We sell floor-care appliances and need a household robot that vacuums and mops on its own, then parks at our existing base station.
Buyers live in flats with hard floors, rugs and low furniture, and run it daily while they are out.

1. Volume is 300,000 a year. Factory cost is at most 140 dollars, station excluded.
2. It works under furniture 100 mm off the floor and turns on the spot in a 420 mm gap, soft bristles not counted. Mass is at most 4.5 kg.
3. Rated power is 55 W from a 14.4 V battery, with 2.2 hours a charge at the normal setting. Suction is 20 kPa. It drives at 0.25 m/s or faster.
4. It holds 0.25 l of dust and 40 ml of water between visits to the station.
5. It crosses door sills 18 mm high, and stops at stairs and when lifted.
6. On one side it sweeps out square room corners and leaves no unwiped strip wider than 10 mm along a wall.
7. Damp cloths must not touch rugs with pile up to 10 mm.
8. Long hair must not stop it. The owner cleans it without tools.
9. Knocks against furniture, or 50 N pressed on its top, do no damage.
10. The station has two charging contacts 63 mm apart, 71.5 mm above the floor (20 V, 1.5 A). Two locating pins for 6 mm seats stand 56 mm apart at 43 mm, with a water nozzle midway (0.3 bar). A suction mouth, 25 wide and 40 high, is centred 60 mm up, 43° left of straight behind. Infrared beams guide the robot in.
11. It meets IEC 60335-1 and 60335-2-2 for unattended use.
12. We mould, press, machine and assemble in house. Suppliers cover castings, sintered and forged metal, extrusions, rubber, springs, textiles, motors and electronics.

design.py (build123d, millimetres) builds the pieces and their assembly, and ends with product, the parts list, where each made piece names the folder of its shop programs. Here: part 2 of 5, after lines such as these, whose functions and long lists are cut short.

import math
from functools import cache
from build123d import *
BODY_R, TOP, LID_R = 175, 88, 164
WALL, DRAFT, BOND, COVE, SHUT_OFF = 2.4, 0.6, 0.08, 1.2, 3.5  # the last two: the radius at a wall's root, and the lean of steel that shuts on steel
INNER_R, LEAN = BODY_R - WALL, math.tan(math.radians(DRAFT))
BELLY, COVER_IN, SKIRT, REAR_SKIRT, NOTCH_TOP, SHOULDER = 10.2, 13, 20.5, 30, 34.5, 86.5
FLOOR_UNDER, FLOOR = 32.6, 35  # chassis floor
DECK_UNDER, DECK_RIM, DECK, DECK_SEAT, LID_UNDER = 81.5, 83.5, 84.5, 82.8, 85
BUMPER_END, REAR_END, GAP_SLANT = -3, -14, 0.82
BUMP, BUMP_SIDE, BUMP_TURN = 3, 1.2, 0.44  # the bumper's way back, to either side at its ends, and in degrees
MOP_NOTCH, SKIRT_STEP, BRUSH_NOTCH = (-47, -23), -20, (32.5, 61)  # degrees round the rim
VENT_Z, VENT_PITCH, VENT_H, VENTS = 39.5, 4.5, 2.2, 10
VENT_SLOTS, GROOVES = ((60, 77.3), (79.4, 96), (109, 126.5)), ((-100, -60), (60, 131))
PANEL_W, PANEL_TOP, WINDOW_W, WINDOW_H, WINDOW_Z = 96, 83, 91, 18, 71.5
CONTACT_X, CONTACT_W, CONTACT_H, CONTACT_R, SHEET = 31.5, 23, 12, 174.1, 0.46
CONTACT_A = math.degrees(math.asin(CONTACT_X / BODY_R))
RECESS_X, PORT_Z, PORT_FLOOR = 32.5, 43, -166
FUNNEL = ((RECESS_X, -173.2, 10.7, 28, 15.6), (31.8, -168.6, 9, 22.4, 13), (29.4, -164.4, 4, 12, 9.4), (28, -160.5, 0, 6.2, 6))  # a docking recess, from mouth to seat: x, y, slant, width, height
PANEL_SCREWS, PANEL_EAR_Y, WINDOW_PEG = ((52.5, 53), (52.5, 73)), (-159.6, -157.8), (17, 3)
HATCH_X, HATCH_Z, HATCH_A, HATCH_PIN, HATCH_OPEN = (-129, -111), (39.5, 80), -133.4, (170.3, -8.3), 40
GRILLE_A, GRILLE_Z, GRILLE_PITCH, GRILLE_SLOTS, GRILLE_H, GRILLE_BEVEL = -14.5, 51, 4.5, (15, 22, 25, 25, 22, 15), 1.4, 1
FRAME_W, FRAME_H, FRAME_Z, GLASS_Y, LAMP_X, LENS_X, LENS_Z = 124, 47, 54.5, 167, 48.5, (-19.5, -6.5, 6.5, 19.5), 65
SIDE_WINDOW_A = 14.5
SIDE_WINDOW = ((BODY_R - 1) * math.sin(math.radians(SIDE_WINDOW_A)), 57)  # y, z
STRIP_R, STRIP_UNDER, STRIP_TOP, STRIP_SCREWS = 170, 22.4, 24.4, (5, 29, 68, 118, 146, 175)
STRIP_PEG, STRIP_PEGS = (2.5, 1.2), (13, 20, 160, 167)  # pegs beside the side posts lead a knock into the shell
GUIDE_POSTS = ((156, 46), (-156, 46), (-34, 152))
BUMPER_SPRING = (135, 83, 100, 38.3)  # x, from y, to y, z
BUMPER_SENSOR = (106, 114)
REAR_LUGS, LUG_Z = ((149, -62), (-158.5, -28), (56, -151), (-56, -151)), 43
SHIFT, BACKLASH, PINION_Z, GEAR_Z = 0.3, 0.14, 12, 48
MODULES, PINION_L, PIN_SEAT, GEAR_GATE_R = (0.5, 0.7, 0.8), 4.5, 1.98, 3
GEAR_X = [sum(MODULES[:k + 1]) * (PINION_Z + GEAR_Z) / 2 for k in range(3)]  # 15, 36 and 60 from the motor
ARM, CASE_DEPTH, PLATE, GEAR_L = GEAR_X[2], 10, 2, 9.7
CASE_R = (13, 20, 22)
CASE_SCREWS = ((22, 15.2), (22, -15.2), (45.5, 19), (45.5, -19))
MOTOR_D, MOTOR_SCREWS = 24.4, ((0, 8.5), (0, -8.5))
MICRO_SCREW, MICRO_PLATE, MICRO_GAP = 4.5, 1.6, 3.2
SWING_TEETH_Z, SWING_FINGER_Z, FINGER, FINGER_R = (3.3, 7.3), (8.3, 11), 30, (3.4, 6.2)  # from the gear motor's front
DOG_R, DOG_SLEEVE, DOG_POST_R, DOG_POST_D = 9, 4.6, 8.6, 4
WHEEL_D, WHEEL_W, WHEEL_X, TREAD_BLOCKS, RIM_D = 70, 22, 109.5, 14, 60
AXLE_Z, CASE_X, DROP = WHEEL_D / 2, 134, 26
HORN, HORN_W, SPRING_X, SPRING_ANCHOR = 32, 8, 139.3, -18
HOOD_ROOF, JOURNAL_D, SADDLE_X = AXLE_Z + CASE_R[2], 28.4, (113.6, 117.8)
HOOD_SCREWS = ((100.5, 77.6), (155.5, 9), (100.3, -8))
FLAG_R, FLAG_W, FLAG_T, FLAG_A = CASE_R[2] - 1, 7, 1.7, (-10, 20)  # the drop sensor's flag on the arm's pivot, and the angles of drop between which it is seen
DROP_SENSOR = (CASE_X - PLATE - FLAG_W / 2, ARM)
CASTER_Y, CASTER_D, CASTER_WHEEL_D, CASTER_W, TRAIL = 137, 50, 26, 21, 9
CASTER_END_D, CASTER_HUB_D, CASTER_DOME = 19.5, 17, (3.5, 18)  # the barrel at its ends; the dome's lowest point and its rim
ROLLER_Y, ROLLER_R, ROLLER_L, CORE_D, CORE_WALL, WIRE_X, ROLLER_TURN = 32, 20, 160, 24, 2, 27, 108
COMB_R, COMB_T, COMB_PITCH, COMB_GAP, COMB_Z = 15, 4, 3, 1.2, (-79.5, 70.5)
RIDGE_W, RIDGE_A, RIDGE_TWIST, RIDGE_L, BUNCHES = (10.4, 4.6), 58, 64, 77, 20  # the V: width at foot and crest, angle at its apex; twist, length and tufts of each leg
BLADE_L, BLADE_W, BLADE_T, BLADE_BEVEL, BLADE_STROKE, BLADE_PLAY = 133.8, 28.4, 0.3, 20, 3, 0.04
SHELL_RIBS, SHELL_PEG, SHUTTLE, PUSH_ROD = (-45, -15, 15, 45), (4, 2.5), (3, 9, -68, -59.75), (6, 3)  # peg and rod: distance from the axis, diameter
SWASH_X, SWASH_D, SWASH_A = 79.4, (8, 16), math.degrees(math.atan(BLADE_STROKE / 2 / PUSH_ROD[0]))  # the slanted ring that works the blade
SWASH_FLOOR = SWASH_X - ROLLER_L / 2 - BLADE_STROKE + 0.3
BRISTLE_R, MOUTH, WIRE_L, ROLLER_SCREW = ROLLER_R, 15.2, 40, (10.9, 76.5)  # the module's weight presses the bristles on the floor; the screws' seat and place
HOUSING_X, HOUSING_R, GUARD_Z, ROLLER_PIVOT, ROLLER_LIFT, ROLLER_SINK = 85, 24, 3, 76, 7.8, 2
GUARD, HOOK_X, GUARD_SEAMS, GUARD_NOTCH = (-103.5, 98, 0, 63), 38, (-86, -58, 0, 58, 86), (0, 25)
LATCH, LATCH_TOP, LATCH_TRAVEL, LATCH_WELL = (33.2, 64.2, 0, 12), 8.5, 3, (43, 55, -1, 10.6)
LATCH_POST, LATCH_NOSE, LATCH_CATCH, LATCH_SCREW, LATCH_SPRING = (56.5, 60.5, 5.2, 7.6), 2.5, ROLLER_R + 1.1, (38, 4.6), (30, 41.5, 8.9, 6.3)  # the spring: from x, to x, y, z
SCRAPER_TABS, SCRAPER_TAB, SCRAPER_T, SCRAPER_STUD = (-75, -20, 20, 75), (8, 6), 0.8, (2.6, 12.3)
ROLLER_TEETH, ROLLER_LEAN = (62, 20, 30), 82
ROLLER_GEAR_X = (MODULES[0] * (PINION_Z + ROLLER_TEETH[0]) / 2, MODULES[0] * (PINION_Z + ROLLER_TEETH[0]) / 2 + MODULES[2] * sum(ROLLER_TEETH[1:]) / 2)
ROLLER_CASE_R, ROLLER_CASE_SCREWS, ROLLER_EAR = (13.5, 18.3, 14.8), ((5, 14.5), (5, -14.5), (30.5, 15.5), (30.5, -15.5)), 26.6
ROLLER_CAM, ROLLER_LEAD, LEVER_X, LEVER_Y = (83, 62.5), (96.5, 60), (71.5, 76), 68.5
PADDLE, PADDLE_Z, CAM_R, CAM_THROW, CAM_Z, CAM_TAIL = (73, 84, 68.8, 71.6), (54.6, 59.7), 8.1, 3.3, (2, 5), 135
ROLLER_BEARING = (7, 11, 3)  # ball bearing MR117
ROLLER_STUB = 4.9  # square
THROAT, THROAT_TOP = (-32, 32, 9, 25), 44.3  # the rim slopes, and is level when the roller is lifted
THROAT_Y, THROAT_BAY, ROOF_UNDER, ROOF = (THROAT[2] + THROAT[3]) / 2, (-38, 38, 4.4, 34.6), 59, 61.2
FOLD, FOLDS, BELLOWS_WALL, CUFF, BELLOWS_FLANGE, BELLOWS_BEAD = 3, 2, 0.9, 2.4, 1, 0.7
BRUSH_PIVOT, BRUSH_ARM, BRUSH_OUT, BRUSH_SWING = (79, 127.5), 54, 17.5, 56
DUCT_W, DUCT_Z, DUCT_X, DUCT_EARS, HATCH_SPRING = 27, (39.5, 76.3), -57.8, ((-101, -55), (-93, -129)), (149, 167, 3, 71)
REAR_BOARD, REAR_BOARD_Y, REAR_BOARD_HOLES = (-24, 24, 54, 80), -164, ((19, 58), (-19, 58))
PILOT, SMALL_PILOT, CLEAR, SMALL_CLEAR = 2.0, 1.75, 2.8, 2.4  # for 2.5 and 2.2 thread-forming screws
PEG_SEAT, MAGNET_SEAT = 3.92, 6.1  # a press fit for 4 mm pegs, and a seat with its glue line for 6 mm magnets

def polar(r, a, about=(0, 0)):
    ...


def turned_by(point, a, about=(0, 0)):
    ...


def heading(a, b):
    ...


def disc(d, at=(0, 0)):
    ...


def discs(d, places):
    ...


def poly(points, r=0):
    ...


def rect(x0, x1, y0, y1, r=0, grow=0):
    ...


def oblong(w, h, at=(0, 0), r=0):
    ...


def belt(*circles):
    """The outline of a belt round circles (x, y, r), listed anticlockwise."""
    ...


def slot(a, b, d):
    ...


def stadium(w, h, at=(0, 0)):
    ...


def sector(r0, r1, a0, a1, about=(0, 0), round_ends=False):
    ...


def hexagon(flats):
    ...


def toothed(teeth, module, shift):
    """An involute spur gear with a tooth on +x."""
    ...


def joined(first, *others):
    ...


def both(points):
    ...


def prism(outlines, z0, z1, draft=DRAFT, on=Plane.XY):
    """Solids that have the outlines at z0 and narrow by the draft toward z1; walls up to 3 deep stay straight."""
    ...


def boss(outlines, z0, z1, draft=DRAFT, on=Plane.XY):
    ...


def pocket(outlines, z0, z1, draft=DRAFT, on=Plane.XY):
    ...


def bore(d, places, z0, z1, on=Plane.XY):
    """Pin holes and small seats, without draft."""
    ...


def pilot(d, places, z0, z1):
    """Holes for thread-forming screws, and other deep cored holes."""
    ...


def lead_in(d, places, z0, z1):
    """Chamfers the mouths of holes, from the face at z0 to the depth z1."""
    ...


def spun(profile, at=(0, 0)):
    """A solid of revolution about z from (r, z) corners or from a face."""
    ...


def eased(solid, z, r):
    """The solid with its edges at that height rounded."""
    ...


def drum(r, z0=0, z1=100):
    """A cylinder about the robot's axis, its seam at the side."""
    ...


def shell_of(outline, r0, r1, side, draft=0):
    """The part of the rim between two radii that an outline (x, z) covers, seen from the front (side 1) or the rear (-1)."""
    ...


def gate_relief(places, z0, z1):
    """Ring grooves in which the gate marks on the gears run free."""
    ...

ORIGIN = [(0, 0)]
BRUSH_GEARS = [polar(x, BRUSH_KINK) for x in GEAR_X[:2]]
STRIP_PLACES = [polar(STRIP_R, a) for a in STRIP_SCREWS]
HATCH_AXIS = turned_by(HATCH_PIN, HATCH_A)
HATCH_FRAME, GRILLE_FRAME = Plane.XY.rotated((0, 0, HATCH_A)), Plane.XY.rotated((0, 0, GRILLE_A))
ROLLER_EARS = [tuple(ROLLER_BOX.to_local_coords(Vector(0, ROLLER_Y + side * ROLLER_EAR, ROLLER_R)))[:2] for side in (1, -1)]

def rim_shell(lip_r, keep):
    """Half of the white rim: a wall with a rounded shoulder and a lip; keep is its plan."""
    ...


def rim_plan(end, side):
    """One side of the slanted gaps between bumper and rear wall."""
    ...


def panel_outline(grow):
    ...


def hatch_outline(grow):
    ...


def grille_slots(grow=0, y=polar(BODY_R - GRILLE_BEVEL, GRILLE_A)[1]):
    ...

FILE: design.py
@cache
def make_rear_wall():
    rows = [VENT_Z + k * VENT_PITCH for k in range(VENTS)]
    with BuildPart() as p:
        add(rim_shell(LID_R + 0.6, rim_plan(REAR_END, -1)))
        # the lower edge steps up over the mops, and once more where the right one swings out
        x0, x1 = (polar(BODY_R, a)[0] for a in MOP_NOTCH)
        pocket(poly([(-147, 10), (-143.5, REAR_SKIRT), (x0, REAR_SKIRT), (x0 + 2, NOTCH_TOP), (x1 - 0.5, NOTCH_TOP), (x1, REAR_SKIRT), (x1, 10)], 0.8), 180, 20, 0, Plane.XZ)
        pocket(poly([(-20, 10), (-20, REAR_SKIRT), (-2, REAR_SKIRT), (3, 10)], 3), 160, 180, 0, Plane.YZ.rotated((0, 0, SKIRT_STEP)))
        pocket([panel_outline(0), hatch_outline(0)], 180, 100, 0, Plane.XZ)
        add(prism([stadium(b - a, VENT_H, ((a + b) / 2, z)) for a, b in GROOVES for z in rows], 180, 100, 0, Plane.XZ) - drum(BODY_R - 0.7), mode=Mode.SUBTRACT)
        pocket([stadium(b - a - 0.6, VENT_H - 0.4, ((a + b) / 2, z)) for a, b in VENT_SLOTS for z in rows], 180, 100, 0, Plane.XZ)
        # speaker grille: fine slots with bevelled mouths
        pocket(grille_slots(), 180, 160, 0, Plane.YZ)
        pocket(grille_slots(GRILLE_BEVEL + 0.3, 0), BODY_R + 0.2, BODY_R - GRILLE_BEVEL - 0.3, 45, Plane.YZ.rotated((0, 0, GRILLE_A)))
        add(prism(discs(4.8, both(PANEL_SCREWS)), 168, -PANEL_EAR_Y[0], on=Plane.XZ) & drum(BODY_R - 1.2))  # bosses for the panel
        pocket(discs(SMALL_PILOT, both(PANEL_SCREWS)), -PANEL_EAR_Y[0], 5.4 - PANEL_EAR_Y[0], on=Plane.XZ)
        # slotted lugs for four screws, ledges under the deck
        for x, y in REAR_LUGS:
            add(prism(rect(x - 4.5, x + 4.5, LUG_Z + 0.08, LUG_Z + 2.22), -y - 4, 180, -DRAFT, Plane.XZ) & drum(BODY_R - 1.2))
            pocket(slot((x, y), (x, y + 6), CLEAR), LUG_Z - 1, LUG_Z + 3, 0)
        add(prism([rect(*x, DECK_UNDER - 2.3, DECK_UNDER - 0.16) for x in ((134, 143), (-143, -138))], 81, 180, -DRAFT, Plane.XZ) & drum(BODY_R - 1.2))
    return p.part


def funnel(side, grow):
    """A docking recess, which narrows from an oval to a round seat for the dock's pin."""
    rows = [(x, y + grow * k / (len(FUNNEL) - 1), *rest) for k, (x, y, *rest) in enumerate(FUNNEL)]
    return Solid.make_loft([stadium(w + 2 * grow, h + 2 * grow).outer_wire().moved(Pos(side * x, y, PORT_Z) * Rot(0, 0, side * slant) * Plane.XZ.location) for x, y, slant, w, h in rows])


def ear_way(x, z, y):
    """The room in front of one of the panel's ears, as far as y."""
    return prism(rect(math.copysign(PANEL_W / 2 + 1.4, x), x + math.copysign(7, x), z - 6, z + 6), 167, -y, SHUT_OFF, Plane.XZ)

@cache
def make_rear_panel():
    kept = rect(-60, 60, FLOOR_UNDER, DECK_UNDER + 0.5)
    with BuildPart() as p:
        add(shell_of(panel_outline(-0.2) & rect(-60, 60, REAR_SKIRT, 90), INNER_R - BOND, BODY_R, -1))
        add(shell_of((panel_outline(1.6) & kept) - rect(-PANEL_W / 2 + 2, PANEL_W / 2 - 2, 0, 60, 3), INNER_R - 2, INNER_R - BOND, -1))  # flange behind the wall
        for x, z in both(PANEL_SCREWS):  # ears
            ear = joined(rect(math.copysign(PANEL_W / 2 - 0.2, x), x, z - 3.3, z + 3.3), disc(6.6, (x, z)))
            add((prism(ear, 166, -PANEL_EAR_Y[1], on=Plane.XZ) & drum(INNER_R - 1)) - ear_way(x, z, PANEL_EAR_Y[0]))
            bore(SMALL_CLEAR + 0.2, [(x, z)], -PANEL_EAR_Y[0], -PANEL_EAR_Y[1], Plane.XZ)
        add([solid & drum(INNER_R + 0.5) for solid in (prism(disc(23.5, (0, PORT_Z)), 176, -PORT_FLOOR - 4, 17, Plane.XZ), funnel(1, 2), funnel(-1, 2))])
        add([funnel(1, 0), funnel(-1, 0)], mode=Mode.SUBTRACT)
        pocket(disc(20, (0, PORT_Z)), 176, -PORT_FLOOR, 24, Plane.XZ)
        bore(7, [(0, PORT_Z)], 170, 160, Plane.XZ)
        add(shell_of(stadium(WINDOW_W + 0.2, WINDOW_H + 0.2, (0, WINDOW_Z)), INNER_R - BOND, BODY_R + 1, -1), mode=Mode.SUBTRACT)
        pocket([oblong(26, 13, (0, WINDOW_Z), 2), *(oblong(11, 3.4, (s * (CONTACT_X - 0.5), WINDOW_Z + 7), 1) for s in (1, -1)), *discs(WINDOW_PEG[1] - 0.06, both([(WINDOW_PEG[0], WINDOW_Z)]))], 176, 165, 0, Plane.XZ)
        add(prism(discs(5.4, REAR_BOARD_HOLES), 173, -REAR_BOARD_Y, on=Plane.XZ))
        pocket(discs(SMALL_PILOT, REAR_BOARD_HOLES), -REAR_BOARD_Y, 171, on=Plane.XZ)
    return p.part


def contact_frame(side):
    """z points out of the wall and y up."""
    a = -90 + side * CONTACT_A
    return Plane((*polar(CONTACT_R, a), WINDOW_Z), x_dir=(*polar(1, a + 90), 0), z_dir=(*polar(1, a), 0))


@cache
def make_rear_window():
    with BuildPart() as p:
        add(shell_of(stadium(WINDOW_W, WINDOW_H, (0, WINDOW_Z)), INNER_R, BODY_R, -1))
        pocket(oblong(24, 13, (0, WINDOW_Z), 2), 176, 174.2, 0, Plane.XZ)  # infrared pane
        boss(discs(WINDOW_PEG[1], both([(WINDOW_PEG[0], WINDOW_Z)])), 172.4, 169.5, on=Plane.XZ)
        for s in (1, -1):
            pocket(stadium(CONTACT_W, CONTACT_H), 0, 2, 0, contact_frame(s))
        add(contacts(), mode=Mode.SUBTRACT)
    return p.part


CONTACT_TAB, CONTACT_TAB_L, CONTACT_BEND = 6, 5.5, 1.2


@cache
def make_contact():
    """A plate on z = 0 with a solder tab bent back from its upper edge; the window is moulded round the tab."""
    y = CONTACT_H / 2
    with BuildPart() as p:
        boss(stadium(CONTACT_W, CONTACT_H), 0, SHEET)
        boss(joined(sector(CONTACT_BEND, CONTACT_BEND + SHEET, 0, 90, (y, -CONTACT_BEND)), rect(y + CONTACT_BEND, y + CONTACT_BEND + SHEET, -CONTACT_BEND, -CONTACT_BEND - CONTACT_TAB_L)), -CONTACT_TAB / 2, CONTACT_TAB / 2, 0, Plane.YZ)
    return p.part


def contacts():
    return Compound([make_contact().moved(contact_frame(s).location) for s in (1, -1)])


@cache
def make_hatch():
    middle = HATCH_SPRING[3]
    skin = sector(BODY_R - 2, BODY_R, HATCH_A - 3.8, HATCH_A + 6)
    knuckle = slot(HATCH_AXIS, turned_by((172.2, HATCH_PIN[1] + 1), HATCH_A), 3.6)
    with BuildPart() as p:
        add((prism(skin, middle, HATCH_Z[1]) + prism(skin, middle, HATCH_Z[0])) & prism(rect(*HATCH_X, *HATCH_Z, 4.4, -0.45), 180, 100, 0, Plane.XZ))
        for end, tip in ((DUCT_Z[1] - 0.2, DUCT_Z[1] + 1.7), (DUCT_Z[0] + 2.1, DUCT_Z[0] + 0.1)):
            boss(knuckle, middle, end)
            boss(disc(2, HATCH_AXIS), end, tip)
        boss(rect(HATCH_SPRING[1], 173.6, HATCH_SPRING[2] - 2.5, HATCH_SPRING[2] + 2.5), HATCH_SPRING[3] - 1, HATCH_SPRING[3] + 1, on=HATCH_FRAME)  # eye for the spring
        bore(1.6, [(HATCH_SPRING[1] + 2, HATCH_SPRING[2])], 60, 80, HATCH_FRAME)
    return p.part


# ---- Bumper and what it carries
def frame_outline(grow):
    return oblong(FRAME_W + 2 * grow, FRAME_H + 2 * grow, (0, FRAME_Z), 10 + grow)


def side_window_outline(grow):
    return stadium(14 + 2 * grow, 35 + 2 * grow, SIDE_WINDOW)


@cache
def make_bumper():
    x, _, seat, z = BUMPER_SPRING
    with BuildPart() as p:
        add(rim_shell(LID_R + 4, rim_plan(BUMPER_END, 1)))
        x1, x0 = (polar(BODY_R, a)[0] for a in BRUSH_NOTCH)
        notch = lambda g: poly([(x0 - 3.5 - g, 10), (x0 + 2 - g, NOTCH_TOP + g), (x1 - 1.2 + g * 0.6, NOTCH_TOP + g), (x1 + 2 + g * 0.6, 10)], 2.5 + g)
        pocket(notch(0), -180, -60, 0, Plane.XZ)
        add(prism(notch(1.2), -180, -60, 0, Plane.XZ) - drum(BODY_R - 0.8), mode=Mode.SUBTRACT)  # the bevel round the notch is a step
        pocket(frame_outline(0.1), -180, -140, 0, Plane.XZ)
        pocket(side_window_outline(0.1), 180, 160, 0, Plane.YZ)
        add(prism(side_window_outline(3.4).moved(Pos(-SIDE_WINDOW[0], 0)), BODY_R + 1, BODY_R - 3, 40, Plane.YZ).rotate(Axis.Z, SIDE_WINDOW_A) - drum(BODY_R - 1), mode=Mode.SUBTRACT)
        # bosses for the strips; spring seats and sensor flags
        boss([slot(at, polar(STRIP_R + 1.5, a), 5) for a, at in zip(STRIP_SCREWS, STRIP_PLACES)], STRIP_TOP + 7, STRIP_TOP)
        bore(SMALL_PILOT, STRIP_PLACES, STRIP_TOP, STRIP_TOP + 5.5)
        boss([slot(polar(STRIP_R, a), polar(INNER_R, a), STRIP_PEG[0] + 0.3) for a in STRIP_PEGS], STRIP_TOP + 7, STRIP_TOP)
        boss([disc(STRIP_PEG[0], polar(STRIP_R, a)) for a in STRIP_PEGS], STRIP_TOP, STRIP_TOP - STRIP_PEG[1], 5)
        for s in (1, -1):
            add(prism(oblong(13, 2.2, (s * (x + 2), z)), -seat, -120, -DRAFT, Plane.XZ) & drum(BODY_R - 1.2))
            boss(oblong(4.4, 2.2, (s * x, z)), -seat, -seat + 10, on=Plane.XZ)
            add(prism(oblong(1.4, 6, (s * BUMPER_SENSOR[0], FLOOR + 7)), -BUMPER_SENSOR[1] - 2, -145, -DRAFT, Plane.XZ) & drum(BODY_R - 1.2))
            add(prism(oblong(6, 6.6, (s * (BUMPER_SENSOR[0] + 2), FLOOR + 7)), -132.5, -145, -DRAFT, Plane.XZ) & drum(BODY_R - 1.2))
    return p.part


def bumper_strip(a0, a1):
    """Lies inside the bumper's lower edge. The front post runs in a slot, the side posts in wide windows: a knock on the flank swings the bumper about the front one."""
    on_it = lambda at: a0 < heading((0, 0), at) < a1
    with BuildPart() as p:
        boss(sector(STRIP_R - 3.5, INNER_R - 0.1, a0, a1), STRIP_UNDER, STRIP_TOP)
        for x, y in filter(on_it, GUIDE_POSTS):
            web = poly([(x + math.copysign(1, x) * u, y + v) for u, v in ((-5.6, 27), (-5.6, -5), (4, -6.5), (10, -16), (24, -16), (24, 27))], 2)
            reach = rect(x - 5, x + 5, y - 5, 180, 2) if y > 100 else web
            boss(reach & disc(2 * STRIP_R), STRIP_UNDER, STRIP_TOP)
            side = 0.15 if y > 100 else BUMP_SIDE
            pocket(rect(x - side, x + side, y, y + BUMP, 1.9, 2), STRIP_TOP, STRIP_UNDER)
        bore(SMALL_CLEAR, list(filter(on_it, STRIP_PLACES)), STRIP_TOP, STRIP_UNDER)
        pocket([disc(STRIP_PEG[0] + 0.15, polar(STRIP_R, a)) for a in STRIP_PEGS if a0 < a < a1], STRIP_TOP, STRIP_TOP - STRIP_PEG[1] - 0.1, 5)
    return p.part


@cache
def make_long_strip():
    return bumper_strip(BRUSH_NOTCH[1] + 1.5, 178.5)


@cache
def make_short_strip():
    return bumper_strip(1.5, BRUSH_NOTCH[0] - 1)


def frame_mouth(grow):
    return oblong(72 + 2 * grow, 40 + 2 * grow, (0, FRAME_Z), 9 + grow)


def frame_lamps(w, h, r):
    return [oblong(w, h, (s * LAMP_X, FRAME_Z - 1), r) for s in (1, -1)]


@cache
def make_front_frame():
    with BuildPart() as p:
        add(shell_of(frame_outline(0), INNER_R - BOND, BODY_R, 1))
        add(shell_of(frame_outline(2.5) - frame_outline(-2), INNER_R - 1.8, INNER_R - BOND, 1))  # flange that is bonded behind the bumper
        add(prism(frame_mouth(1.8), -BODY_R, -GLASS_Y, 18, Plane.XZ) & drum(INNER_R + 0.5))
        add(prism(frame_lamps(15, 27, 3), -171, -163.4, 5, Plane.XZ) & drum(INNER_R + 0.5))
        pocket(frame_mouth(0), -BODY_R - 0.01, -GLASS_Y, 18, Plane.XZ)
        pocket(frame_lamps(13, 24, 2), -171, -165.4, 12, Plane.XZ)
        pocket(frame_lamps(5.2, 20.2, 1.1), -166, -163, 0, Plane.XZ)
    return p.part


@cache
def make_front_glass():
    with BuildPart() as p:
        boss(oblong(70, 38, r=8), 0, 1.5)
        bore(9, [(x, LENS_Z - FRAME_Z) for x in LENS_X], 0, 0.25)  # clear windows for the cameras and the projector
    return p.part


@cache
def make_lamp_lens():
    with BuildPart() as p:
        boss(oblong(8, 23, r=1.5), -1, 0)
        boss(oblong(5, 20, r=1), 0, 2.6)
    return p.part


@cache
def make_side_window():
    with BuildPart() as p:
        add((prism(side_window_outline(0), 180, 160, 0, Plane.YZ) & drum(BODY_R - 1.2)) - drum(INNER_R - BOND))
        add((prism(side_window_outline(2), 180, 160, 0, Plane.YZ) & drum(INNER_R - BOND)) - drum(INNER_R - 1.3))
    return p.part


# ---- Gears; z runs away from the motor
@cache
def make_motor_pinion():
    """A press fit on the motor's 2 mm shaft, whose flat takes the torque."""
    with BuildPart() as p:
        boss(toothed(PINION_Z, MODULES[0], SHIFT), 0, PINION_L, 0)
        pocket(disc(1.96) & rect(-2, 2, -2, 0.7), 0, PINION_L, 0)
    return p.part


def compound_gear(teeth, module, pinion_teeth, pinion_module, hub=7.6):
    with BuildPart() as p:
        boss(toothed(teeth, module, -SHIFT), 0.65, 4.15, 0)
        pocket(disc(module * (teeth - 9)) - disc(max(hub, 7)), 0.65, 2.3)
        boss(disc(hub), 0.65, 0)
        boss(toothed(pinion_teeth, pinion_module, SHIFT), 4.15, GEAR_L, 0)
        if pinion_teeth > PINION_Z:
            pocket(disc(11) - disc(5.4), GEAR_L, 4.15)
        bore(2.15, ORIGIN, 0, GEAR_L)
    return p.part


@cache
def make_first_gear():
    return compound_gear(GEAR_Z, MODULES[0], PINION_Z, MODULES[1])


@cache
def make_second_gear():
    return compound_gear(GEAR_Z, MODULES[1], PINION_Z, MODULES[2], 5)


@cache
def make_roller_first_gear():
    return compound_gear(ROLLER_TEETH[0], MODULES[0], ROLLER_TEETH[1], MODULES[2])


def case_outline(grow, radii=CASE_R, places=GEAR_X[1:]):
    motor, middle, last = ((x, 0, r + grow) for x, r in zip((0, *places), radii))
    return belt(motor, middle, last, middle)


def eared(outline, screws):
    return joined(outline, *discs(5.4, screws))


def gear_cup(outline, inside, screws, floor, widest_at_rim=False):
    """An open gear case with its screw bosses; floor is the inside of its plate."""
    rim = floor + CASE_DEPTH
    boss(eared(outline, screws), *((rim, floor - PLATE) if widest_at_rim else (floor - PLATE, rim)))
    add(eased(prism(inside, rim, floor), floor, 0.85) - prism(discs(4.6, screws), rim + 1, floor - 1, -DRAFT), mode=Mode.SUBTRACT)
    pilot(SMALL_PILOT, screws, rim, floor + 0.5)


def motor_seat(z0, z1):
    bore(6.1, ORIGIN, z0, z1)
    bore(2.2, MOTOR_SCREWS, z0, z1)


def d_bore(z0, z1):
    """For the micro gear motors' 3 mm shaft, 2.5 over its flat."""
    pocket(disc(2.96) & rect(-2, 2, -2, 0.99), z0, z1, 0)


@cache
def make_cam():
    """An eccentric that lifts the roller, with a tail that meets two posts."""
    with BuildPart() as p:
        boss(disc(2 * CAM_R, (CAM_THROW, 0)), *CAM_Z)
        boss(joined(disc(7), slot((0, 0), polar(7.5, CAM_TAIL), 4)), CAM_Z[0], 0)
        boss(disc(7), CAM_Z[1], 6.5)
        d_bore(0, 6.5)
    return p.part


def swing_sector(teeth, toward, swing, inner):
    """The teeth that a swing pinion runs through, from a gap that points toward it."""
    pitch = 360 / teeth
    return toothed(teeth, MODULES[2], -SHIFT).rotate(Axis.Z, toward + pitch / 2) & sector(inner, teeth * MODULES[2], toward - 2 * pitch, toward + pitch * math.ceil(swing / pitch + 1))


@cache
def make_swing_pinion():
    """Runs free on its dog, which pushes it by a finger, one way only."""
    with BuildPart() as p:
        boss(toothed(PINION_Z, MODULES[2], SHIFT), *SWING_TEETH_Z, 0)
        boss(disc(5.5), SWING_TEETH_Z[0], MICRO_PLATE + 0.2)
        boss(disc(2 * FINGER_R[1] + 0.2), SWING_TEETH_Z[1], SWING_FINGER_Z[0])
        boss(sector(*FINGER_R, 0, FINGER), *SWING_FINGER_Z)
        bore(3.3, ORIGIN, MICRO_PLATE, SWING_FINGER_Z[0])
        bore(DOG_SLEEVE + 0.2, ORIGIN, SWING_TEETH_Z[0] + 0.9, SWING_FINGER_Z[0])
        lead_in(DOG_SLEEVE + 0.2, ORIGIN, SWING_FINGER_Z[0], SWING_FINGER_Z[0] - 0.3)
    return p.part


@cache
def make_swing_dog():
    """Sits on the flat of the gear motor's shaft, and keeps the pinion on."""
    low, high = SWING_FINGER_Z[0] + 0.2, SWING_FINGER_Z[1]
    with BuildPart() as p:
        boss(joined(disc(2 * FINGER_R[0] - 0.4), sector(2, DOG_R, 0, FINGER)), low, high)
        boss(disc(DOG_SLEEVE), low, SWING_TEETH_Z[0] + 1.1)
        pocket(disc(3.06) & rect(-2, 2, -2, 1.03), SWING_TEETH_Z[0], high, 0)
    return p.part


# ---- Wheel modules; the case's x runs from the pivot to the axle
PIN_PLACES = [(x, 0) for x in GEAR_X[:2]]


@cache
def make_wheel_case():
    """Serves both sides, so it has two flags; the upper one leaves the drop sensor just before the arm's lower stop."""
    flag = joined(sector(FLAG_R - FLAG_T, FLAG_R, *FLAG_A), rect(JOURNAL_D / 2, FLAG_R - FLAG_T / 2, -FLAG_T / 2, FLAG_T / 2).rotate(Axis.Z, sum(FLAG_A) / 2)).rotate(Axis.Z, 90)
    with BuildPart() as p:
        gear_cup(case_outline(0), case_outline(-1.7), CASE_SCREWS, 0)
        boss(disc(JOURNAL_D + 2), -PLATE + 1, SADDLE_X[1] + 0.2 - CASE_X)
        boss([flag, flag.mirror(Plane.XZ)], -PLATE, -PLATE - FLAG_W)
        boss(disc(JOURNAL_D), SADDLE_X[1] + 0.2 - CASE_X, SADDLE_X[0] - 0.4 - CASE_X)
        pocket(disc(MOTOR_D + 0.9), SADDLE_X[0] - 0.4 - CASE_X, -PLATE)
        motor_seat(-PLATE, 0)
        boss(disc(14, (ARM, 0)), -PLATE, -12.3)
        pocket(disc(10.4, (ARM, 0)), -12.3, -9.3, 3)
        bore(9.95, [(ARM, 0)], -9.3, -2.3)
        bore(6.5, [(ARM, 0)], -2.3, 0)
        boss(discs(4.6, PIN_PLACES), -PLATE, -PLATE - 1.2)
        bore(PIN_SEAT, PIN_PLACES, 0, -PLATE)
        gate_relief(PIN_PLACES, 0, -0.5)
    return p.part


def wheel_cover(side):
    """The gear case's lid, with the outer trunnion and the spring's horn."""
    tip = (0, -side * HORN)
    with BuildPart() as p:
        boss(joined(eared(case_outline(0), CASE_SCREWS), slot((0, 0), tip, HORN_W)), CASE_DEPTH, CASE_DEPTH + PLATE)
        boss(slot((0, -side * 7), tip, 4), CASE_DEPTH + PLATE, CASE_DEPTH + PLATE + 2.2)
        boss(disc(4, tip), CASE_DEPTH, SPRING_X - CASE_X - 2.6)
        boss(disc(9), CASE_DEPTH + PLATE, 14.6)
        boss(disc(6), 14.6, 17.2)
        pocket(disc(3.2), CASE_DEPTH, 15.8)
        boss(discs(4.6, PIN_PLACES), CASE_DEPTH + PLATE, CASE_DEPTH + PLATE + 1.2)
        pocket([*discs(SMALL_CLEAR, CASE_SCREWS), *discs(2.05, PIN_PLACES), disc(8.15, (ARM, 0))], CASE_DEPTH, CASE_DEPTH + PLATE)
    return p.part


@cache
def make_right_wheel_cover():
    return wheel_cover(1)


@cache
def make_left_wheel_cover():
    return wheel_cover(-1)


@cache
def make_wheel_gear():
    with BuildPart() as p:
        boss(toothed(GEAR_Z, MODULES[2], -SHIFT), 0.6, 5.2, 0)
        pocket(disc(32) - disc(13), 0.6, 3.2)
        boss(disc(12), 0.6, 0.15)
        boss(disc(12), 5.2, CASE_DEPTH - 0.15)
        boss(disc(8), CASE_DEPTH - 0.15, CASE_DEPTH + PLATE)
        pocket(disc(5), CASE_DEPTH + PLATE, 6)
        pocket(hexagon(7.96), 0.15, 4.15, 0)
    return p.part


AXLE_D, AXLE_END_D, AXLE_HEAD, AXLE_L, AXLE_KNURL = 5.95, 5.5, (8, 4), 23, 10.2


@cache
def make_axle():
    with BuildPart() as p:
        boss(hexagon(AXLE_HEAD[0]), 0, AXLE_HEAD[1], 0)
        add(spun([(0, 0), (AXLE_D / 2, 0), (AXLE_D / 2, AXLE_KNURL + 0.4 - AXLE_L), (AXLE_END_D / 2, AXLE_KNURL - AXLE_L), (AXLE_END_D / 2, 0.5 - AXLE_L), (AXLE_END_D / 2 - 0.5, -AXLE_L), (0, -AXLE_L)]))
    return p.part


@cache
def make_wheel():
    with BuildPart() as p:
        boss(disc(RIM_D), WHEEL_W, 0)
        pocket(disc(RIM_D - 5), WHEEL_W, 2.8)
        boss(disc(10.5), 2.8, 11.9)
        boss([rect(4.5, RIM_D / 2 - 1.2, -0.9, 0.9).rotate(Axis.Z, 60 * k) for k in range(6)], 2.8, 10)
        pocket(disc(AXLE_END_D + 0.4), 11.9, 8.5, 3)
        bore(AXLE_END_D - 0.06, ORIGIN, 8.5, 1.5)
    return p.part


@cache
def make_tyre():
    pitch, middle = 360 / TREAD_BLOCKS, WHEEL_W / 2
    rib = 0.18 * pitch
    row = joined(disc(WHEEL_D - 5.4), *(sector(WHEEL_D / 2 - 3.5, WHEEL_D / 2, pitch * (k - 0.36), pitch * (k + 0.36)) for k in range(TREAD_BLOCKS)))
    with BuildPart() as p:
        for end, start in ((WHEEL_W, 90 + rib / 2), (0, 90 + (rib + pitch) / 2)):  # two staggered rows, with fine ribs on each block
            boss(row.rotate(Axis.Z, start), middle, end)
            pocket(discs(1.3, [polar(WHEEL_D / 2, start + pitch * k + rib * n) for k in range(TREAD_BLOCKS) for n in (-1, 0, 1)]), end, middle)
        pocket(disc(RIM_D), WHEEL_W, 0)
    return p.part


def hood_plan(g):
    return poly([(107 - g, -37.5 - g), (148.8 + g, -37.5 - g), (148.8 + g, 73.8 + g * 0.8), (140, 75.8 + g), (107 - g, 75.8 + g)], 1.5 + g)


@cache
def make_right_hood():
    dome = lambda g: prism(rect(107 - g, 133 + g, -45, 45), FLOOR, 80) & prism(disc(WHEEL_D + 3.6 + 2 * g, (0, AXLE_Z)), 100, 140, 0, Plane.YZ) & prism(rect(100, 140, -45, 45), FLOOR + 15, 80, 0)
    roof = HOOD_ROOF + 2.2
    stop = ARM - (roof - AXLE_Z) * math.tan(math.radians(DROP)) - HORN_W / 2 / math.cos(math.radians(DROP))
    with BuildPart() as p:
        add(eased(prism(hood_plan(2.2), FLOOR, roof), roof, 1.6))
        add(dome(2.2))
        boss([slot(at, (at[0] + (6 if at[0] < 130 else -4.5), at[1]), 6) for at in HOOD_SCREWS], FLOOR, FLOOR + 2.4)
        add(eased(prism(hood_plan(0), FLOOR, HOOD_ROOF), HOOD_ROOF, 1.1), mode=Mode.SUBTRACT)
        add(dome(0), mode=Mode.SUBTRACT)
        bore(CLEAR, HOOD_SCREWS, FLOOR, FLOOR + 2.4)
        boss(rect(*SADDLE_X, 42, 76.6), HOOD_ROOF, FLOOR)
        bore(JOURNAL_D + 0.25, [(ARM, AXLE_Z)], 112, 119, Plane.YZ)
        bore(6.2, [(ARM, AXLE_Z)], 148, 152, Plane.YZ)
        openings = [rect(136, 148.4, stop, ARM + 5), oblong(5.8, 14, (110.3, ARM), 1)]
        pocket([*openings, disc(PEG_SEAT, DROP_SENSOR)], roof, HOOD_ROOF)
        pocket(openings, HOOD_ROOF - 1.1, HOOD_ROOF)
        boss(disc(4.4, (SPRING_X, SPRING_ANCHOR)), roof, AXLE_Z + HORN + 3.5)
        boss(oblong(1.8, 18, (SPRING_X, SPRING_ANCHOR)), roof, AXLE_Z + HORN - 3.8)
    return p.part


@cache
def make_left_hood():
    with BuildPart() as p:
        add(make_right_hood().mirror(Plane.YZ))
    return p.part


# ---- Caster
def barrel(grow):
    """The section of the caster's roller: x across, y along its axle."""
    r, end, w = CASTER_WHEEL_D / 2 + grow, CASTER_END_D / 2 + grow, CASTER_W / 2 + grow
    sides = [(Edge.make_three_point_arc((s * end, -s * w), (s * r, 0), (s * end, s * w)), Edge.make_line((s * end, s * w), (-s * end, s * w))) for s in (1, -1)]
    return Face(Wire([*sides[0], *sides[1]]))


def caster_dome(inset):
    (low, rim), r = CASTER_DOME, CASTER_D / 2 - inset
    bowl = Edge.make_ellipse(r, rim - low - inset, Plane((0, rim, 0)), 270, 360)
    return spun(Face(Wire([bowl, *Wire.make_polygon([bowl @ 1, (0, rim), bowl @ 0], close=False).edges()])))


@cache
def make_caster_fork():
    r, z, rim = CASTER_D / 2, CASTER_WHEEL_D / 2, CASTER_DOME[1]

    def well(grow):
        plan = barrel(grow)
        return plan.fillet_2d(0.8 + grow, plan.vertices()).moved(Location((0, -TRAIL, 0), 90))

    with BuildPart() as p:
        add(caster_dome(0) - caster_dome(2))
        boss(disc(2 * r + 4) - disc(2 * r - 4), rim, rim + 1.5)  # flange, which the cover keeps in
        add(prism(well(2.4), CASTER_DOME[0], 2 * z + 3.2) & (caster_dome(1) + drum(r - 0.5, rim, FLOOR)))
        boss(disc(8), 2 * z + 3.2, FLOOR + 1)
        add(eased(prism(well(0.75), 2, 2 * z + 1.3), 2 * z + 1.3, 1), mode=Mode.SUBTRACT)
        bore(3.94, ORIGIN, FLOOR + 1, 2 * z + 2.4)
        bore(2.94, [(-TRAIL, z)], -14, 14, Plane.YZ)
        bore(3.4, [(-TRAIL, z)], 14, 30, Plane.YZ)
    return p.part


@cache
def make_caster_wheel():
    w = CASTER_W / 2
    with BuildPart() as p:
        for s in (1, -1):
            boss(disc(CASTER_HUB_D), 0, s * w)
        boss(disc(CASTER_HUB_D + 1.6), -1, 1)  # rib that keys the tyre
        for s in (1, -1):
            add(eased(prism(disc(CASTER_HUB_D - 3.6) - disc(6.4), s * w, s * 1), s * 1, 1), mode=Mode.SUBTRACT)
            pilot(3.35, ORIGIN, s * w, 0)
    return p.part


@cache
def make_caster_tyre():
    with BuildPart() as p:
        add(spun((barrel(0) & rect(CASTER_HUB_D / 2 - 1, CASTER_D, -CASTER_W, CASTER_W)).face()))
        add(make_caster_wheel(), mode=Mode.SUBTRACT)
    return p.part


# ---- Roller module
def housing_dome(inset):
    x, r = HOUSING_X - inset, HOUSING_R - inset
    dome = prism(disc(2 * r, (ROLLER_Y, ROLLER_R)), -90, 90, 0, Plane.YZ) & prism(rect(-x, x, 0, 64), ROLLER_R, 50)
    return dome + prism(rect(-x, x, ROLLER_Y - r, ROLLER_Y + r), ROLLER_R, GUARD_Z + 2, -DRAFT if inset else DRAFT)


def paddle_foot():
    return rect(*PADDLE, 0, (PADDLE_Z[0] - ROLLER_R) * LEAN)


@cache
def make_roller_housing():
    rim, front = GUARD_Z + 2, ROLLER_Y + HOUSING_R
    rim_at = lambda y: THROAT_TOP + (y - THROAT_Y) * math.tan(math.radians(ROLLER_LIFT))
    cell = rect(HOUSING_X - 2, HOUSING_X + 7.4, ROLLER_Y - 8, ROLLER_Y + 8)
    arms = [rect(s * LEVER_X[0], s * (LEVER_X[0] + 3.4), front - 3, ROLLER_PIVOT + 3.5) for s in (1, -1)]
    ears = [(ROLLER_Y + s * ROLLER_EAR, ROLLER_R) for s in (1, -1)]
    with BuildPart() as p:
        add(housing_dome(0))
        boss(rect(*THROAT, 2), ROLLER_R + 1.5, THROAT_TOP + 2)
        boss(rect(*THROAT, 2.8, 0.8), ROLLER_R + 1.5, rim_at(THROAT[2] - 1) - CUFF)  # shoulder under the bellows
        pocket(poly([(y, z) for y in (THROAT[2] - 1, THROAT[3] + 1) for z in (rim_at(y), THROAT_TOP + 3)[::1 if y > THROAT_Y else -1]]), -HOUSING_X, HOUSING_X, 0, Plane.YZ)
        for top, under, outlines in ((ROLLER_R + 8, rim, cell), (ROLLER_R + 5, ROLLER_R - 5, arms)):
            boss(outlines, ROLLER_R, top)
            boss(outlines, ROLLER_R, under)
        # ledges for the guard's hooks in front, and for its latches behind
        boss([oblong(16, 4, (s * HOOK_X, front)) for s in (1, -1)], ROLLER_R - 1, ROLLER_R + 1)
        boss([rect(s * (LATCH_POST[1] + 0.3), s * (LATCH_POST[1] + 9), LATCH_POST[2] - 0.4, ROLLER_Y - HOUSING_R + 1) for s in (1, -1)], ROLLER_R - 1, ROLLER_R + 1)
        boss(slot(*ears, 5.6), -HOUSING_X, 9 - HOUSING_X, 0, Plane.YZ)
        add(housing_dome(2), mode=Mode.SUBTRACT)
        pocket([latch_box(s, 1.9) for s in (1, -1)], rim, BELLY + 0.6)
        pocket(rect(*THROAT, 1, -1.8), ROLLER_R + 4, THROAT_TOP + 2)
        pocket(rect(HOUSING_X - 3, HOUSING_X + 5.4, ROLLER_Y - 6.1, ROLLER_Y + 6.1), rim, ROLLER_R + 6)  # cell of the bearing block
        pocket(slot((ROLLER_Y, 0), (ROLLER_Y, ROLLER_R), ROLLER_BEARING[1] + 3.5), -HOUSING_X - 1, 3 - HOUSING_X, 0, Plane.YZ)
        bore(SMALL_PILOT, ears, -HOUSING_X, 7.5 - HOUSING_X, Plane.YZ)
        for s in (1, -1):
            boss(disc(5, (ROLLER_PIVOT, ROLLER_R)), s * (LEVER_X[0] + 1), s * 68.3, 0, Plane.YZ)
        # lever, with the paddle that the cam pushes
        boss(rect(*LEVER_X, LEVER_Y, LEVER_Y + 7), ROLLER_R, PADDLE_Z[1])
        boss(paddle_foot(), ROLLER_R, PADDLE_Z[1])
        pocket(rect(LEVER_X[1] + 0.05, HOUSING_X + 2, LEVER_Y - 2, LEVER_Y + 7), ROLLER_R, PADDLE_Z[0])
    return p.part


def latch_box(side, grow):
    """The room in which a latch slides."""
    return rect(side * (LATCH[0] - LATCH_TRAVEL), side * LATCH[1], -5, LATCH[3], 0, grow)


def guard_body(inset):
    return prism(rect(*GUARD, 8 - inset, -inset), BELLY + 0.5, GUARD_Z + inset * 2 / 1.9, 20)


def hook_taper(side):
    return prism(oblong(12, 80, (side * HOOK_X, ROLLER_Y + HOUSING_R)), GUARD_Z, ROLLER_R + 5, SHUT_OFF)


def hook_blades():
    """The room under the front hooks, through which the mould reaches them."""
    y, top = ROLLER_Y + HOUSING_R, ROLLER_R + 1.1
    side = poly([(y - 0.7, GUARD_Z), (y + 2.35, GUARD_Z), (y + 2.35, top), (y - 0.7 + (top - GUARD_Z) * math.tan(math.radians(SHUT_OFF)), top)])
    return [prism(side, -60, 60, 0, Plane.YZ) & hook_taper(s) for s in (1, -1)]


def guard_wires():
    return [toward((s * WIRE_X, ROLLER_Y - WIRE_L / 2, GUARD_Z + 1), Y) for s in (1, -1)]


def scraper_tabs(grow):
    return [oblong(SCRAPER_TAB[0] + 2 * grow, SCRAPER_TAB[1] + 2 * grow, (x, ROLLER_Y - MOUTH - 5.5)) for x in SCRAPER_TABS]


def scraper_section():
    """Corners (y, z): a foot under the guard, and a lip that slopes forward to the floor."""
    edge, low = ROLLER_Y - MOUTH, GUARD_Z - SCRAPER_T
    return [(edge - 4, GUARD_Z), (edge - 4, low), (edge - 0.4, low), (edge + 2.6, 0), (edge + 3.6, 0), (edge + 3.6, 0.3), (edge, GUARD_Z)]


@cache
def make_scraper():
    with BuildPart() as p:
        boss(poly(scraper_section()), -HOUSING_X, HOUSING_X, 0, Plane.YZ)
        boss(scraper_tabs(0), GUARD_Z, GUARD_Z + 0.9)
        r, z = SCRAPER_STUD[0] / 2, GUARD_Z + 2
        add([spun([(0, GUARD_Z), (r, GUARD_Z), (r, z), (r + 0.4, z), (r + 0.4, z + 0.3), (r - 0.5, z + 1.5), (0, z + 1.5)], (x, SCRAPER_STUD[1])) for x in SCRAPER_TABS])  # buttoned through the guard
    return p.part


@cache
def make_roller_guard():
    under, top, front = GUARD_Z, BELLY + 0.5, ROLLER_Y + HOUSING_R
    hook = poly([(front + y, z) for y, z in ((2.35, under + 2), (4.1, under + 2), (3.6, ROLLER_R + 4), (2.6, ROLLER_R + 4), (1.2, ROLLER_R + 1.7), (1.2, ROLLER_R + 1.1), (2.15, ROLLER_R + 1.1))])
    with BuildPart() as p:
        add(guard_body(0))
        add(guard_body(1.9) - prism([latch_box(s, 1.7) for s in (1, -1)], under + 1, top + 1), mode=Mode.SUBTRACT)
        pocket(rect(-ROLLER_L / 2 - 1, ROLLER_L / 2 + 1, ROLLER_Y - MOUTH, ROLLER_Y + MOUTH, 2), under, under + 2)
        for s in (1, -1):
            # once the latches are pinched, the guard swings down off these hooks
            add(prism(hook, -60, 60, 0, Plane.YZ) & hook_taper(s))
            ribs = [rect(s * (HOUSING_X + 0.2), s * (HOUSING_X + 1.8), 8.5, 15), *(oblong(12, 1.4, (s * 76, ROLLER_Y + t * (HOUSING_R + 0.8))) for t in (1, -1))]
            boss(ribs, under + 2, under + 5)  # take knocks off hooks and latches
            # the latch's box, with slots for its post and its screw
            pocket(latch_box(s, 0.25), under, LATCH_TOP + 0.2)
            x, y = LATCH_SCREW
            pocket([slot((s * (x - LATCH_TRAVEL), y), (s * x, y), 4.6), rect(s * (LATCH_POST[0] - LATCH_TRAVEL), s * (LATCH_POST[1] + LATCH_NOSE), *LATCH_POST[2:], 0, 0.2)], top, LATCH_TOP)
        add([blade & drum(BODY_R, under, under + 2) for blade in hook_blades()], mode=Mode.SUBTRACT)  # windows under the hooks
        pocket(scraper_tabs(0.1), under, under + 0.9)
        bore(SCRAPER_STUD[0], [(x, SCRAPER_STUD[1]) for x in SCRAPER_TABS], under, under + 2)
        add([make_pin(1, WIRE_L).moved(at) for at in guard_wires()], mode=Mode.SUBTRACT)
        # the front bar's seams and notch
        pocket([rect(x - 0.5, x + 0.5, ROLLER_Y + MOUTH - 1, GUARD[3]) for x in GUARD_SEAMS], under, under + 0.6)
        pocket([rect(s * WIRE_X - 0.5, s * WIRE_X + 0.5, ROLLER_Y + WIRE_L / 2 + 1, GUARD[3]) for s in (1, -1)], under, under + 0.6)
        pocket(rect(*GUARD_NOTCH, ROLLER_Y, ROLLER_Y + MOUTH + 3.5), under, under + 2)
    return p.part

def latch_channel():
    _, seat, y, z = LATCH_SPRING
    return prism(rect(LATCH[0] - 2, seat + 0.25, y - 2.05, y + 2.05), LATCH_TOP, z - 1.9, SHUT_OFF)


@cache
def make_right_latch():
    """A finger in its well pinches it toward the middle; a spring pushes its nose back over the housing's ledge."""
    (x0, x1, y0, y1), catch = LATCH_POST, LATCH_CATCH
    nose = poly([(x1 - 1, catch), (x1 + LATCH_NOSE, catch), (x1 + LATCH_NOSE, catch + 0.8), (x1 - 0.3, catch + 4.2), (x1 - 1, catch + 4.2)])  # its slope rides over the ledge
    with BuildPart() as p:
        add(prism(rect(*LATCH), LATCH_TOP, GUARD_Z) & guard_body(0))
        pocket(rect(*LATCH_WELL, 1), GUARD_Z, LATCH_TOP - 1.2)
        # post, screw boss and the spring's channel
        boss(rect(*LATCH_POST), LATCH_TOP, catch + 4.2)
        add(prism(nose, -y1, -y0, 0, Plane.XZ) & prism(rect(x0, x1 + 5, y0, y1), LATCH_TOP, catch + 5))
        boss(disc(4.4, LATCH_SCREW), LATCH_TOP, BELLY + 0.7)
        pilot(SMALL_PILOT, [LATCH_SCREW], BELLY + 0.7, GUARD_Z + 1.1)
        pocket([rect(x0, LATCH[1] - 1.4, y1 + 0.5, LATCH[3] - 1.3), rect(x0, LATCH[1] - 1.4, 3.5, y0 - 0.4), rect(LATCH_SCREW[0] + 2.3, LATCH_WELL[0] - 1.1, 3.4, 5.8)], LATCH_TOP, GUARD_Z + 1.4)
        add(latch_channel(), mode=Mode.SUBTRACT)
    return p.part


@cache
def make_left_latch():
    with BuildPart() as p:
        add(make_right_latch().mirror(Plane.YZ))
    return p.part


def v_strip(section, length):
    """A section (x outward) swept along both legs of the roller's V."""
    leg = Solid.extrude_linear_with_rotation(section.rotate(Axis.Z, RIDGE_A), (0, 0, 0), (0, 0, length), RIDGE_TWIST * length / RIDGE_L)
    return leg + leg.mirror(Plane.XY)


def ridge_section(r0, r1, w0, w1):
    return poly([(r0, -w0 / 2), (r1, -w1 / 2), (r1, w1 / 2), (r0, w0 / 2)])


def ridge_middle():
    """The ridge, as far as the middle of its wall."""
    return v_strip(ridge_section(CORE_D / 2 - CORE_WALL - 1.5, CREST_R - 1.2, RIDGE_W[0] - 1.2, RIDGE_W[1] - 1.5), RIDGE_L - 1.5)


def comb_places(z0, z1):
    return [COMB_PITCH * k for k in range(math.ceil(z0 / COMB_PITCH + 0.5), math.floor(z1 / COMB_PITCH - 0.5) + 1)]


BLADE_BED, CREST_R = BLADE_T + BLADE_PLAY + 0.03, COMB_R - 0.2


def blade_bed():
    return rect(-COMB_R - 1, COMB_R + 1, -BLADE_L / 2 - BLADE_STROKE, BLADE_L / 2 + BLADE_STROKE)


@cache
def make_roller_core():
    """One of two like half shells, open toward -y: a V ridge for the bristles, and a comb along each edge. The blades lie between the combs."""
    half, r, (seat, along), (x, d) = ROLLER_L / 2, CORE_D / 2, ROLLER_SCREW, SHELL_PEG
    inside = r - CORE_WALL
    comb = poly([(inside + 1, 0), (COMB_R, 0), (COMB_R - 0.4, COMB_T - 1.4), (r - 1.8, COMB_T + 1.8)])
    with BuildPart() as p:
        boss(sector(inside, r, 0, 180), -half, half, 0)
        boss([comb, comb.mirror(Plane.YZ)], *COMB_Z, 0)
        add(v_strip(ridge_section(inside + 0.4, CREST_R, *RIDGE_W), RIDGE_L))
        add(v_strip(ridge_section(inside - 1, CREST_R - 2.4, RIDGE_W[0] - 3.4, RIDGE_W[1] - 3), RIDGE_L - 3), mode=Mode.SUBTRACT)
        pocket([oblong(4, COMB_GAP - 0.1, (s * (r + 2), z)) for z in comb_places(*COMB_Z) for s in (1, -1)], 0, -COMB_T - 2, -DRAFT, Plane.XZ)
        # ribs, pegs and sockets for the weld
        add(prism([*(oblong(CORE_D, 1.5, (0, z)) for z in SHELL_RIBS), *(disc(w, (s * x, z)) for z in SHELL_RIBS[1:] for s, w in ((1, 3.4), (-1, 5)))], 0, -COMB_R, -DRAFT, Plane.XZ)
            & (drum(r - 0.6, -half, half) + ridge_middle()))
        pocket(blade_bed(), 0, -BLADE_BED, 0, Plane.XZ)
        boss([disc(d, (x, z)) for z in SHELL_RIBS[1:]], -BLADE_BED, 2.5, on=Plane.XZ)
        pocket([disc(d + 0.1, (-x, z)) for z in SHELL_RIBS[1:]], 0, -9, on=Plane.XZ)
        bore(4.6, [(0, along)], -seat, -COMB_R, Plane.XZ)
        bore(SMALL_CLEAR, [(0, along)], -seat, 2 - seat, Plane.XZ)
    return p.part


def blade_edge():
    """Corners of a blade's toothed edge at +y."""
    tip, root = BLADE_W / 2, CORE_D / 2
    notches = [(x + u * COMB_GAP / 2, y) for x in comb_places(-BLADE_L / 2, BLADE_L / 2) for u, y in ((1, tip), (1, root), (-1, root), (-1, tip))[::-1]]
    return [(-BLADE_L / 2, tip), *notches, (BLADE_L / 2, tip)]


def blade_outline(moves):
    """x runs along the roller. The fixed blade is cut back round the shuttle and its spring."""
    edge, (near, far, _, _) = blade_edge(), SHUTTLE
    cut_back = [(x, -y) for x, y in ((-BLADE_L / 2, far + 0.4), (SHELL_RIBS[0] + 1, far + 0.4), (SHELL_RIBS[0] + 1, near - 0.4), (-BLADE_L / 2, near - 0.4))]
    return [*edge, *((x, -y) for x, y in edge[::-1]), *([] if moves else cut_back)]


BLADE_PEGS = [(z, s * SHELL_PEG[0]) for z in SHELL_RIBS[1:] for s in (1, -1)]
BLADE_ANCHORS = [(SHUTTLE[2] + u, PUSH_ROD[0]) for u in (3, 6)]
BLADE_WINDOW, BLADE_SLOT = (SHUTTLE[3], SHELL_RIBS[0] + BLADE_STROKE, PUSH_ROD[0] - 2.5, PUSH_ROD[0] + 2.5), (BLADE_STROKE / 2 + 0.2, SHELL_PEG[1] + 0.2)


def blade(moves):
    """A steel comb with teeth along both edges, bevelled on its upper face."""
    (reach, wide), tip = BLADE_SLOT, BLADE_W / 2
    land = tip - BLADE_T / math.tan(math.radians(BLADE_BEVEL))
    with BuildPart() as p:
        boss(poly(blade_outline(moves)), 0, BLADE_T)
        pocket([poly([(s * tip, 0), (s * tip, BLADE_T), (s * land, BLADE_T)]) for s in (1, -1)], -BLADE_L, BLADE_L, 0, Plane.YZ)
        pocket([*(slot((x - reach, y), (x + reach, y), wide) for x, y in BLADE_PEGS), *discs(1.6, BLADE_ANCHORS), rect(*BLADE_WINDOW)] if moves else discs(wide - 0.1, BLADE_PEGS), 0, BLADE_T)
    return p.part


@cache
def make_hair_blade():
    return blade(True)


@cache
def make_fixed_blade():
    return blade(False)


SHUTTLE_AT = Pos((SHUTTLE[2] + SHUTTLE[3]) / 2, PUSH_ROD[0], BLADE_T / 2)  # on the blade


def shuttle_block():
    near, far, x0, x1 = SHUTTLE
    return prism(oblong(x1 - x0, far - near), -1.7, 1.7, 0)


@cache
def make_shuttle():
    """Moulded onto the end of the moving blade; its rod rides on the slanted ring of the bearing block, and its peg holds the spring."""
    d, x = PUSH_ROD[1], SHUTTLE_AT.position.X
    centre = d / 2 / math.cos(math.radians(SWASH_A)) - SWASH_X - x
    with BuildPart() as p:
        add(shuttle_block())
        boss(disc(d), centre, SHUTTLE[3] + 6 - x, 0, Plane.YZ)
        with Locations((centre, 0, 0)):
            Sphere(d / 2, rotation=(0, 90, 0))
        add(make_hair_blade().moved(SHUTTLE_AT.inverse()), mode=Mode.SUBTRACT)
    return p.part


def plug_body():
    add(spun([(0, 0), (CORE_D / 2 + 2, 0), (CORE_D / 2 + 2, 0.9), (5, 2), (0, 2)]))
    boss(disc(CORE_D - 2 * CORE_WALL), 0, -7)


@cache
def make_roller_plug():
    with BuildPart() as p:
        plug_body()
        pocket(disc(CORE_D - 7.4), -7, 0)
        boss(disc(10), 0, -8.2)
        boss(oblong(4.4, 18), 0, -7)
        for s in (1, -1):
            bore(SMALL_PILOT, [(0, ROLLER_SCREW[1] - ROLLER_L / 2)], s * CORE_D / 2, s * 3.8, Plane.XZ)
        pocket(oblong(ROLLER_STUB + 0.2, ROLLER_STUB + 0.2), 2, -6.5)
    return p.part


@cache
def make_idle_plug():
    """A cup round the slanted ring; it carries the roller's pin and guides the shuttle's rod."""
    floor = SWASH_FLOOR
    with BuildPart() as p:
        plug_body()
        pocket(disc(SWASH_D[1] + 1.2), 2, floor)
        pocket(disc(CORE_D - 7.4), -7, floor - 2)
        for end in (2, -8.4):
            boss(disc(SWASH_D[0] - 1.2), floor - 1, end)
        bore(2.94, ORIGIN, 2, -7)
        bore(PUSH_ROD[1] + 0.3, [(PUSH_ROD[0], -(BLADE_T + BLADE_PLAY) / 2)], floor, floor - 2)
    return p.part


@cache
def make_bearing_block():
    """Stands still at the roller's idle end. As the roller turns, its slanted ring drives the hair blade to and fro."""
    rod = (BLOCK_AT.inverse() * BLADE_AT[0] * Pos(0, PUSH_ROD[0], BLADE_T / 2)).position
    slant = Location((0, 0, SWASH_X - BLOCK_AT.position.X), heading((0, 0), tuple(rod))) * Rot(SWASH_A, 0, 0)
    with BuildPart() as p:
        boss(disc(SWASH_D[1]) - disc(SWASH_D[0]), 0, -7)
        pocket(oblong(30, 30), 0, -10, 0, Plane(slant))
        boss(rect(-5.8, 5.8, GUARD_Z + 2 - ROLLER_R, 5.9, 1), 0, 7.6)
        pocket(rect(-4, 4, GUARD_Z + 3.8 - ROLLER_R, -5.2, 0.6), 7.6, 1.8)
        bore(5.95, ORIGIN, 0, 4)
        bore(4.2, ORIGIN, 4, 7.6)
    return p.part


def roller_case_outline(grow):
    return case_outline(grow, ROLLER_CASE_R, ROLLER_GEAR_X)


def roller_bearing_seat(face, way):
    """The bearing is pressed in from the gears' side; its inner ring can be backed through the shoulder."""
    at, (_, d, width) = [(ROLLER_GEAR_X[1], 0)], ROLLER_BEARING
    boss(discs(d + 3, at), face + way * PLATE, face + way * (width + 0.9))
    bore(d - 0.04, at, face, face + way * width)
    bore(d - 1.6, at, face, face + way * (width + 1))
    lead_in(d - 0.04, at, face, face + way * 0.3)


@cache
def make_roller_case():
    with BuildPart() as p:
        gear_cup(roller_case_outline(0), roller_case_outline(-1.7), ROLLER_CASE_SCREWS, 0)
        boss([slot(at, (ROLLER_GEAR_X[1], 0), 6.4) for at in ROLLER_EARS], -PLATE, 0)
        motor_seat(-PLATE, 0)
        pocket([*discs(SMALL_CLEAR, ROLLER_EARS), disc(PIN_SEAT, (ROLLER_GEAR_X[0], 0))], -PLATE, 0)
        gate_relief([(ROLLER_GEAR_X[0], 0)], 0, -0.5)
        roller_bearing_seat(0, -1)
    return p.part


@cache
def make_roller_case_cover():
    with BuildPart() as p:
        boss(eared(roller_case_outline(0), ROLLER_CASE_SCREWS), CASE_DEPTH, CASE_DEPTH + PLATE)
        boss(disc(4.6, (ROLLER_GEAR_X[0], 0)), CASE_DEPTH + PLATE, CASE_DEPTH + PLATE + 1.2)
        pocket([*discs(SMALL_CLEAR, ROLLER_CASE_SCREWS), disc(2.05, (ROLLER_GEAR_X[0], 0))], CASE_DEPTH, CASE_DEPTH + PLATE)
        roller_bearing_seat(CASE_DEPTH, 1)
    return p.part


@cache
def make_roller_gear():
    d, _, width = ROLLER_BEARING
    with BuildPart() as p:
        boss(toothed(ROLLER_TEETH[2], MODULES[2], -SHIFT), 5.2, 9.5, 0)
        pocket(disc(18) - disc(9), 9.5, 7.2)
        boss(disc(8.4), 9.5, CASE_DEPTH - 0.1)
        boss(disc(d + 0.02), CASE_DEPTH - 0.1, CASE_DEPTH + width, 0)
        chamfer(p.edges().group_by(Axis.Z)[-1], 0.3)
        boss(disc(d + 0.7), 5.2, 0.1)
        boss(disc(d + 0.02), 0.1, -width, 0)
        boss(disc(d + 0.02), -width, -4.5, 10)
        boss(oblong(ROLLER_STUB, ROLLER_STUB), -4.5, -7)
        boss(oblong(ROLLER_STUB, ROLLER_STUB), -7, -12.5, 8)  # tapered, so that the roller tilts out
        pocket(disc(3), CASE_DEPTH + width, -3.5)
        pocket(disc(2), -3.5, -9)
    return p.part


def bellows_skin(wall):
    """From the cuff, which is drawn tight on the throat's sloping rim, through the folds to the flange."""
    top, flanks = ROOF_UNDER - BELLOWS_FLANGE, 2 * FOLDS
    levels = [(THROAT_TOP - CUFF, 1, -0.4), *((THROAT_TOP + (top - THROAT_TOP) * k / flanks, 1 - k / flanks, FOLD * (k % 2) - 0.4 * (k == 0)) for k in range(flanks + 1))]
    ring = lambda g: oblong(THROAT[1] - THROAT[0] + 2 * g, THROAT[3] - THROAT[2] + 2 * g, r=2 + g).outer_wire()
    return Solid.make_loft([ring(g + wall).moved(Pos(0, THROAT_Y, z) * Rot(slope * ROLLER_LIFT, 0, 0)) for z, slope, g in levels], ruled=True)


@cache
def make_bellows():
    with BuildPart() as p:
        add(bellows_skin(BELLOWS_WALL))
        add(bellows_skin(0), mode=Mode.SUBTRACT)
        # a collar goes through the roof, and its bead springs out above it
        way = rect(*THROAT, 1, -1)
        boss(rect(*THROAT, 6, 4.2) - way, ROOF_UNDER - BELLOWS_FLANGE, ROOF_UNDER)
        boss(rect(*THROAT, 2) - way, ROOF_UNDER, ROOF)
        add(prism(rect(*THROAT, 2.7, BELLOWS_BEAD), ROOF, ROOF + 1.2, 35) - prism(way, ROOF, ROOF + 1.2))
    return p.part


# ---- Side brush; the arm's x runs from its pivot to the hub
def arm_outline(grow):
    return belt((0, 0, 14.4 + grow), (*BRUSH_GEARS[1], 19.7 + grow), (BRUSH_ARM, 0, 17.4 + grow))
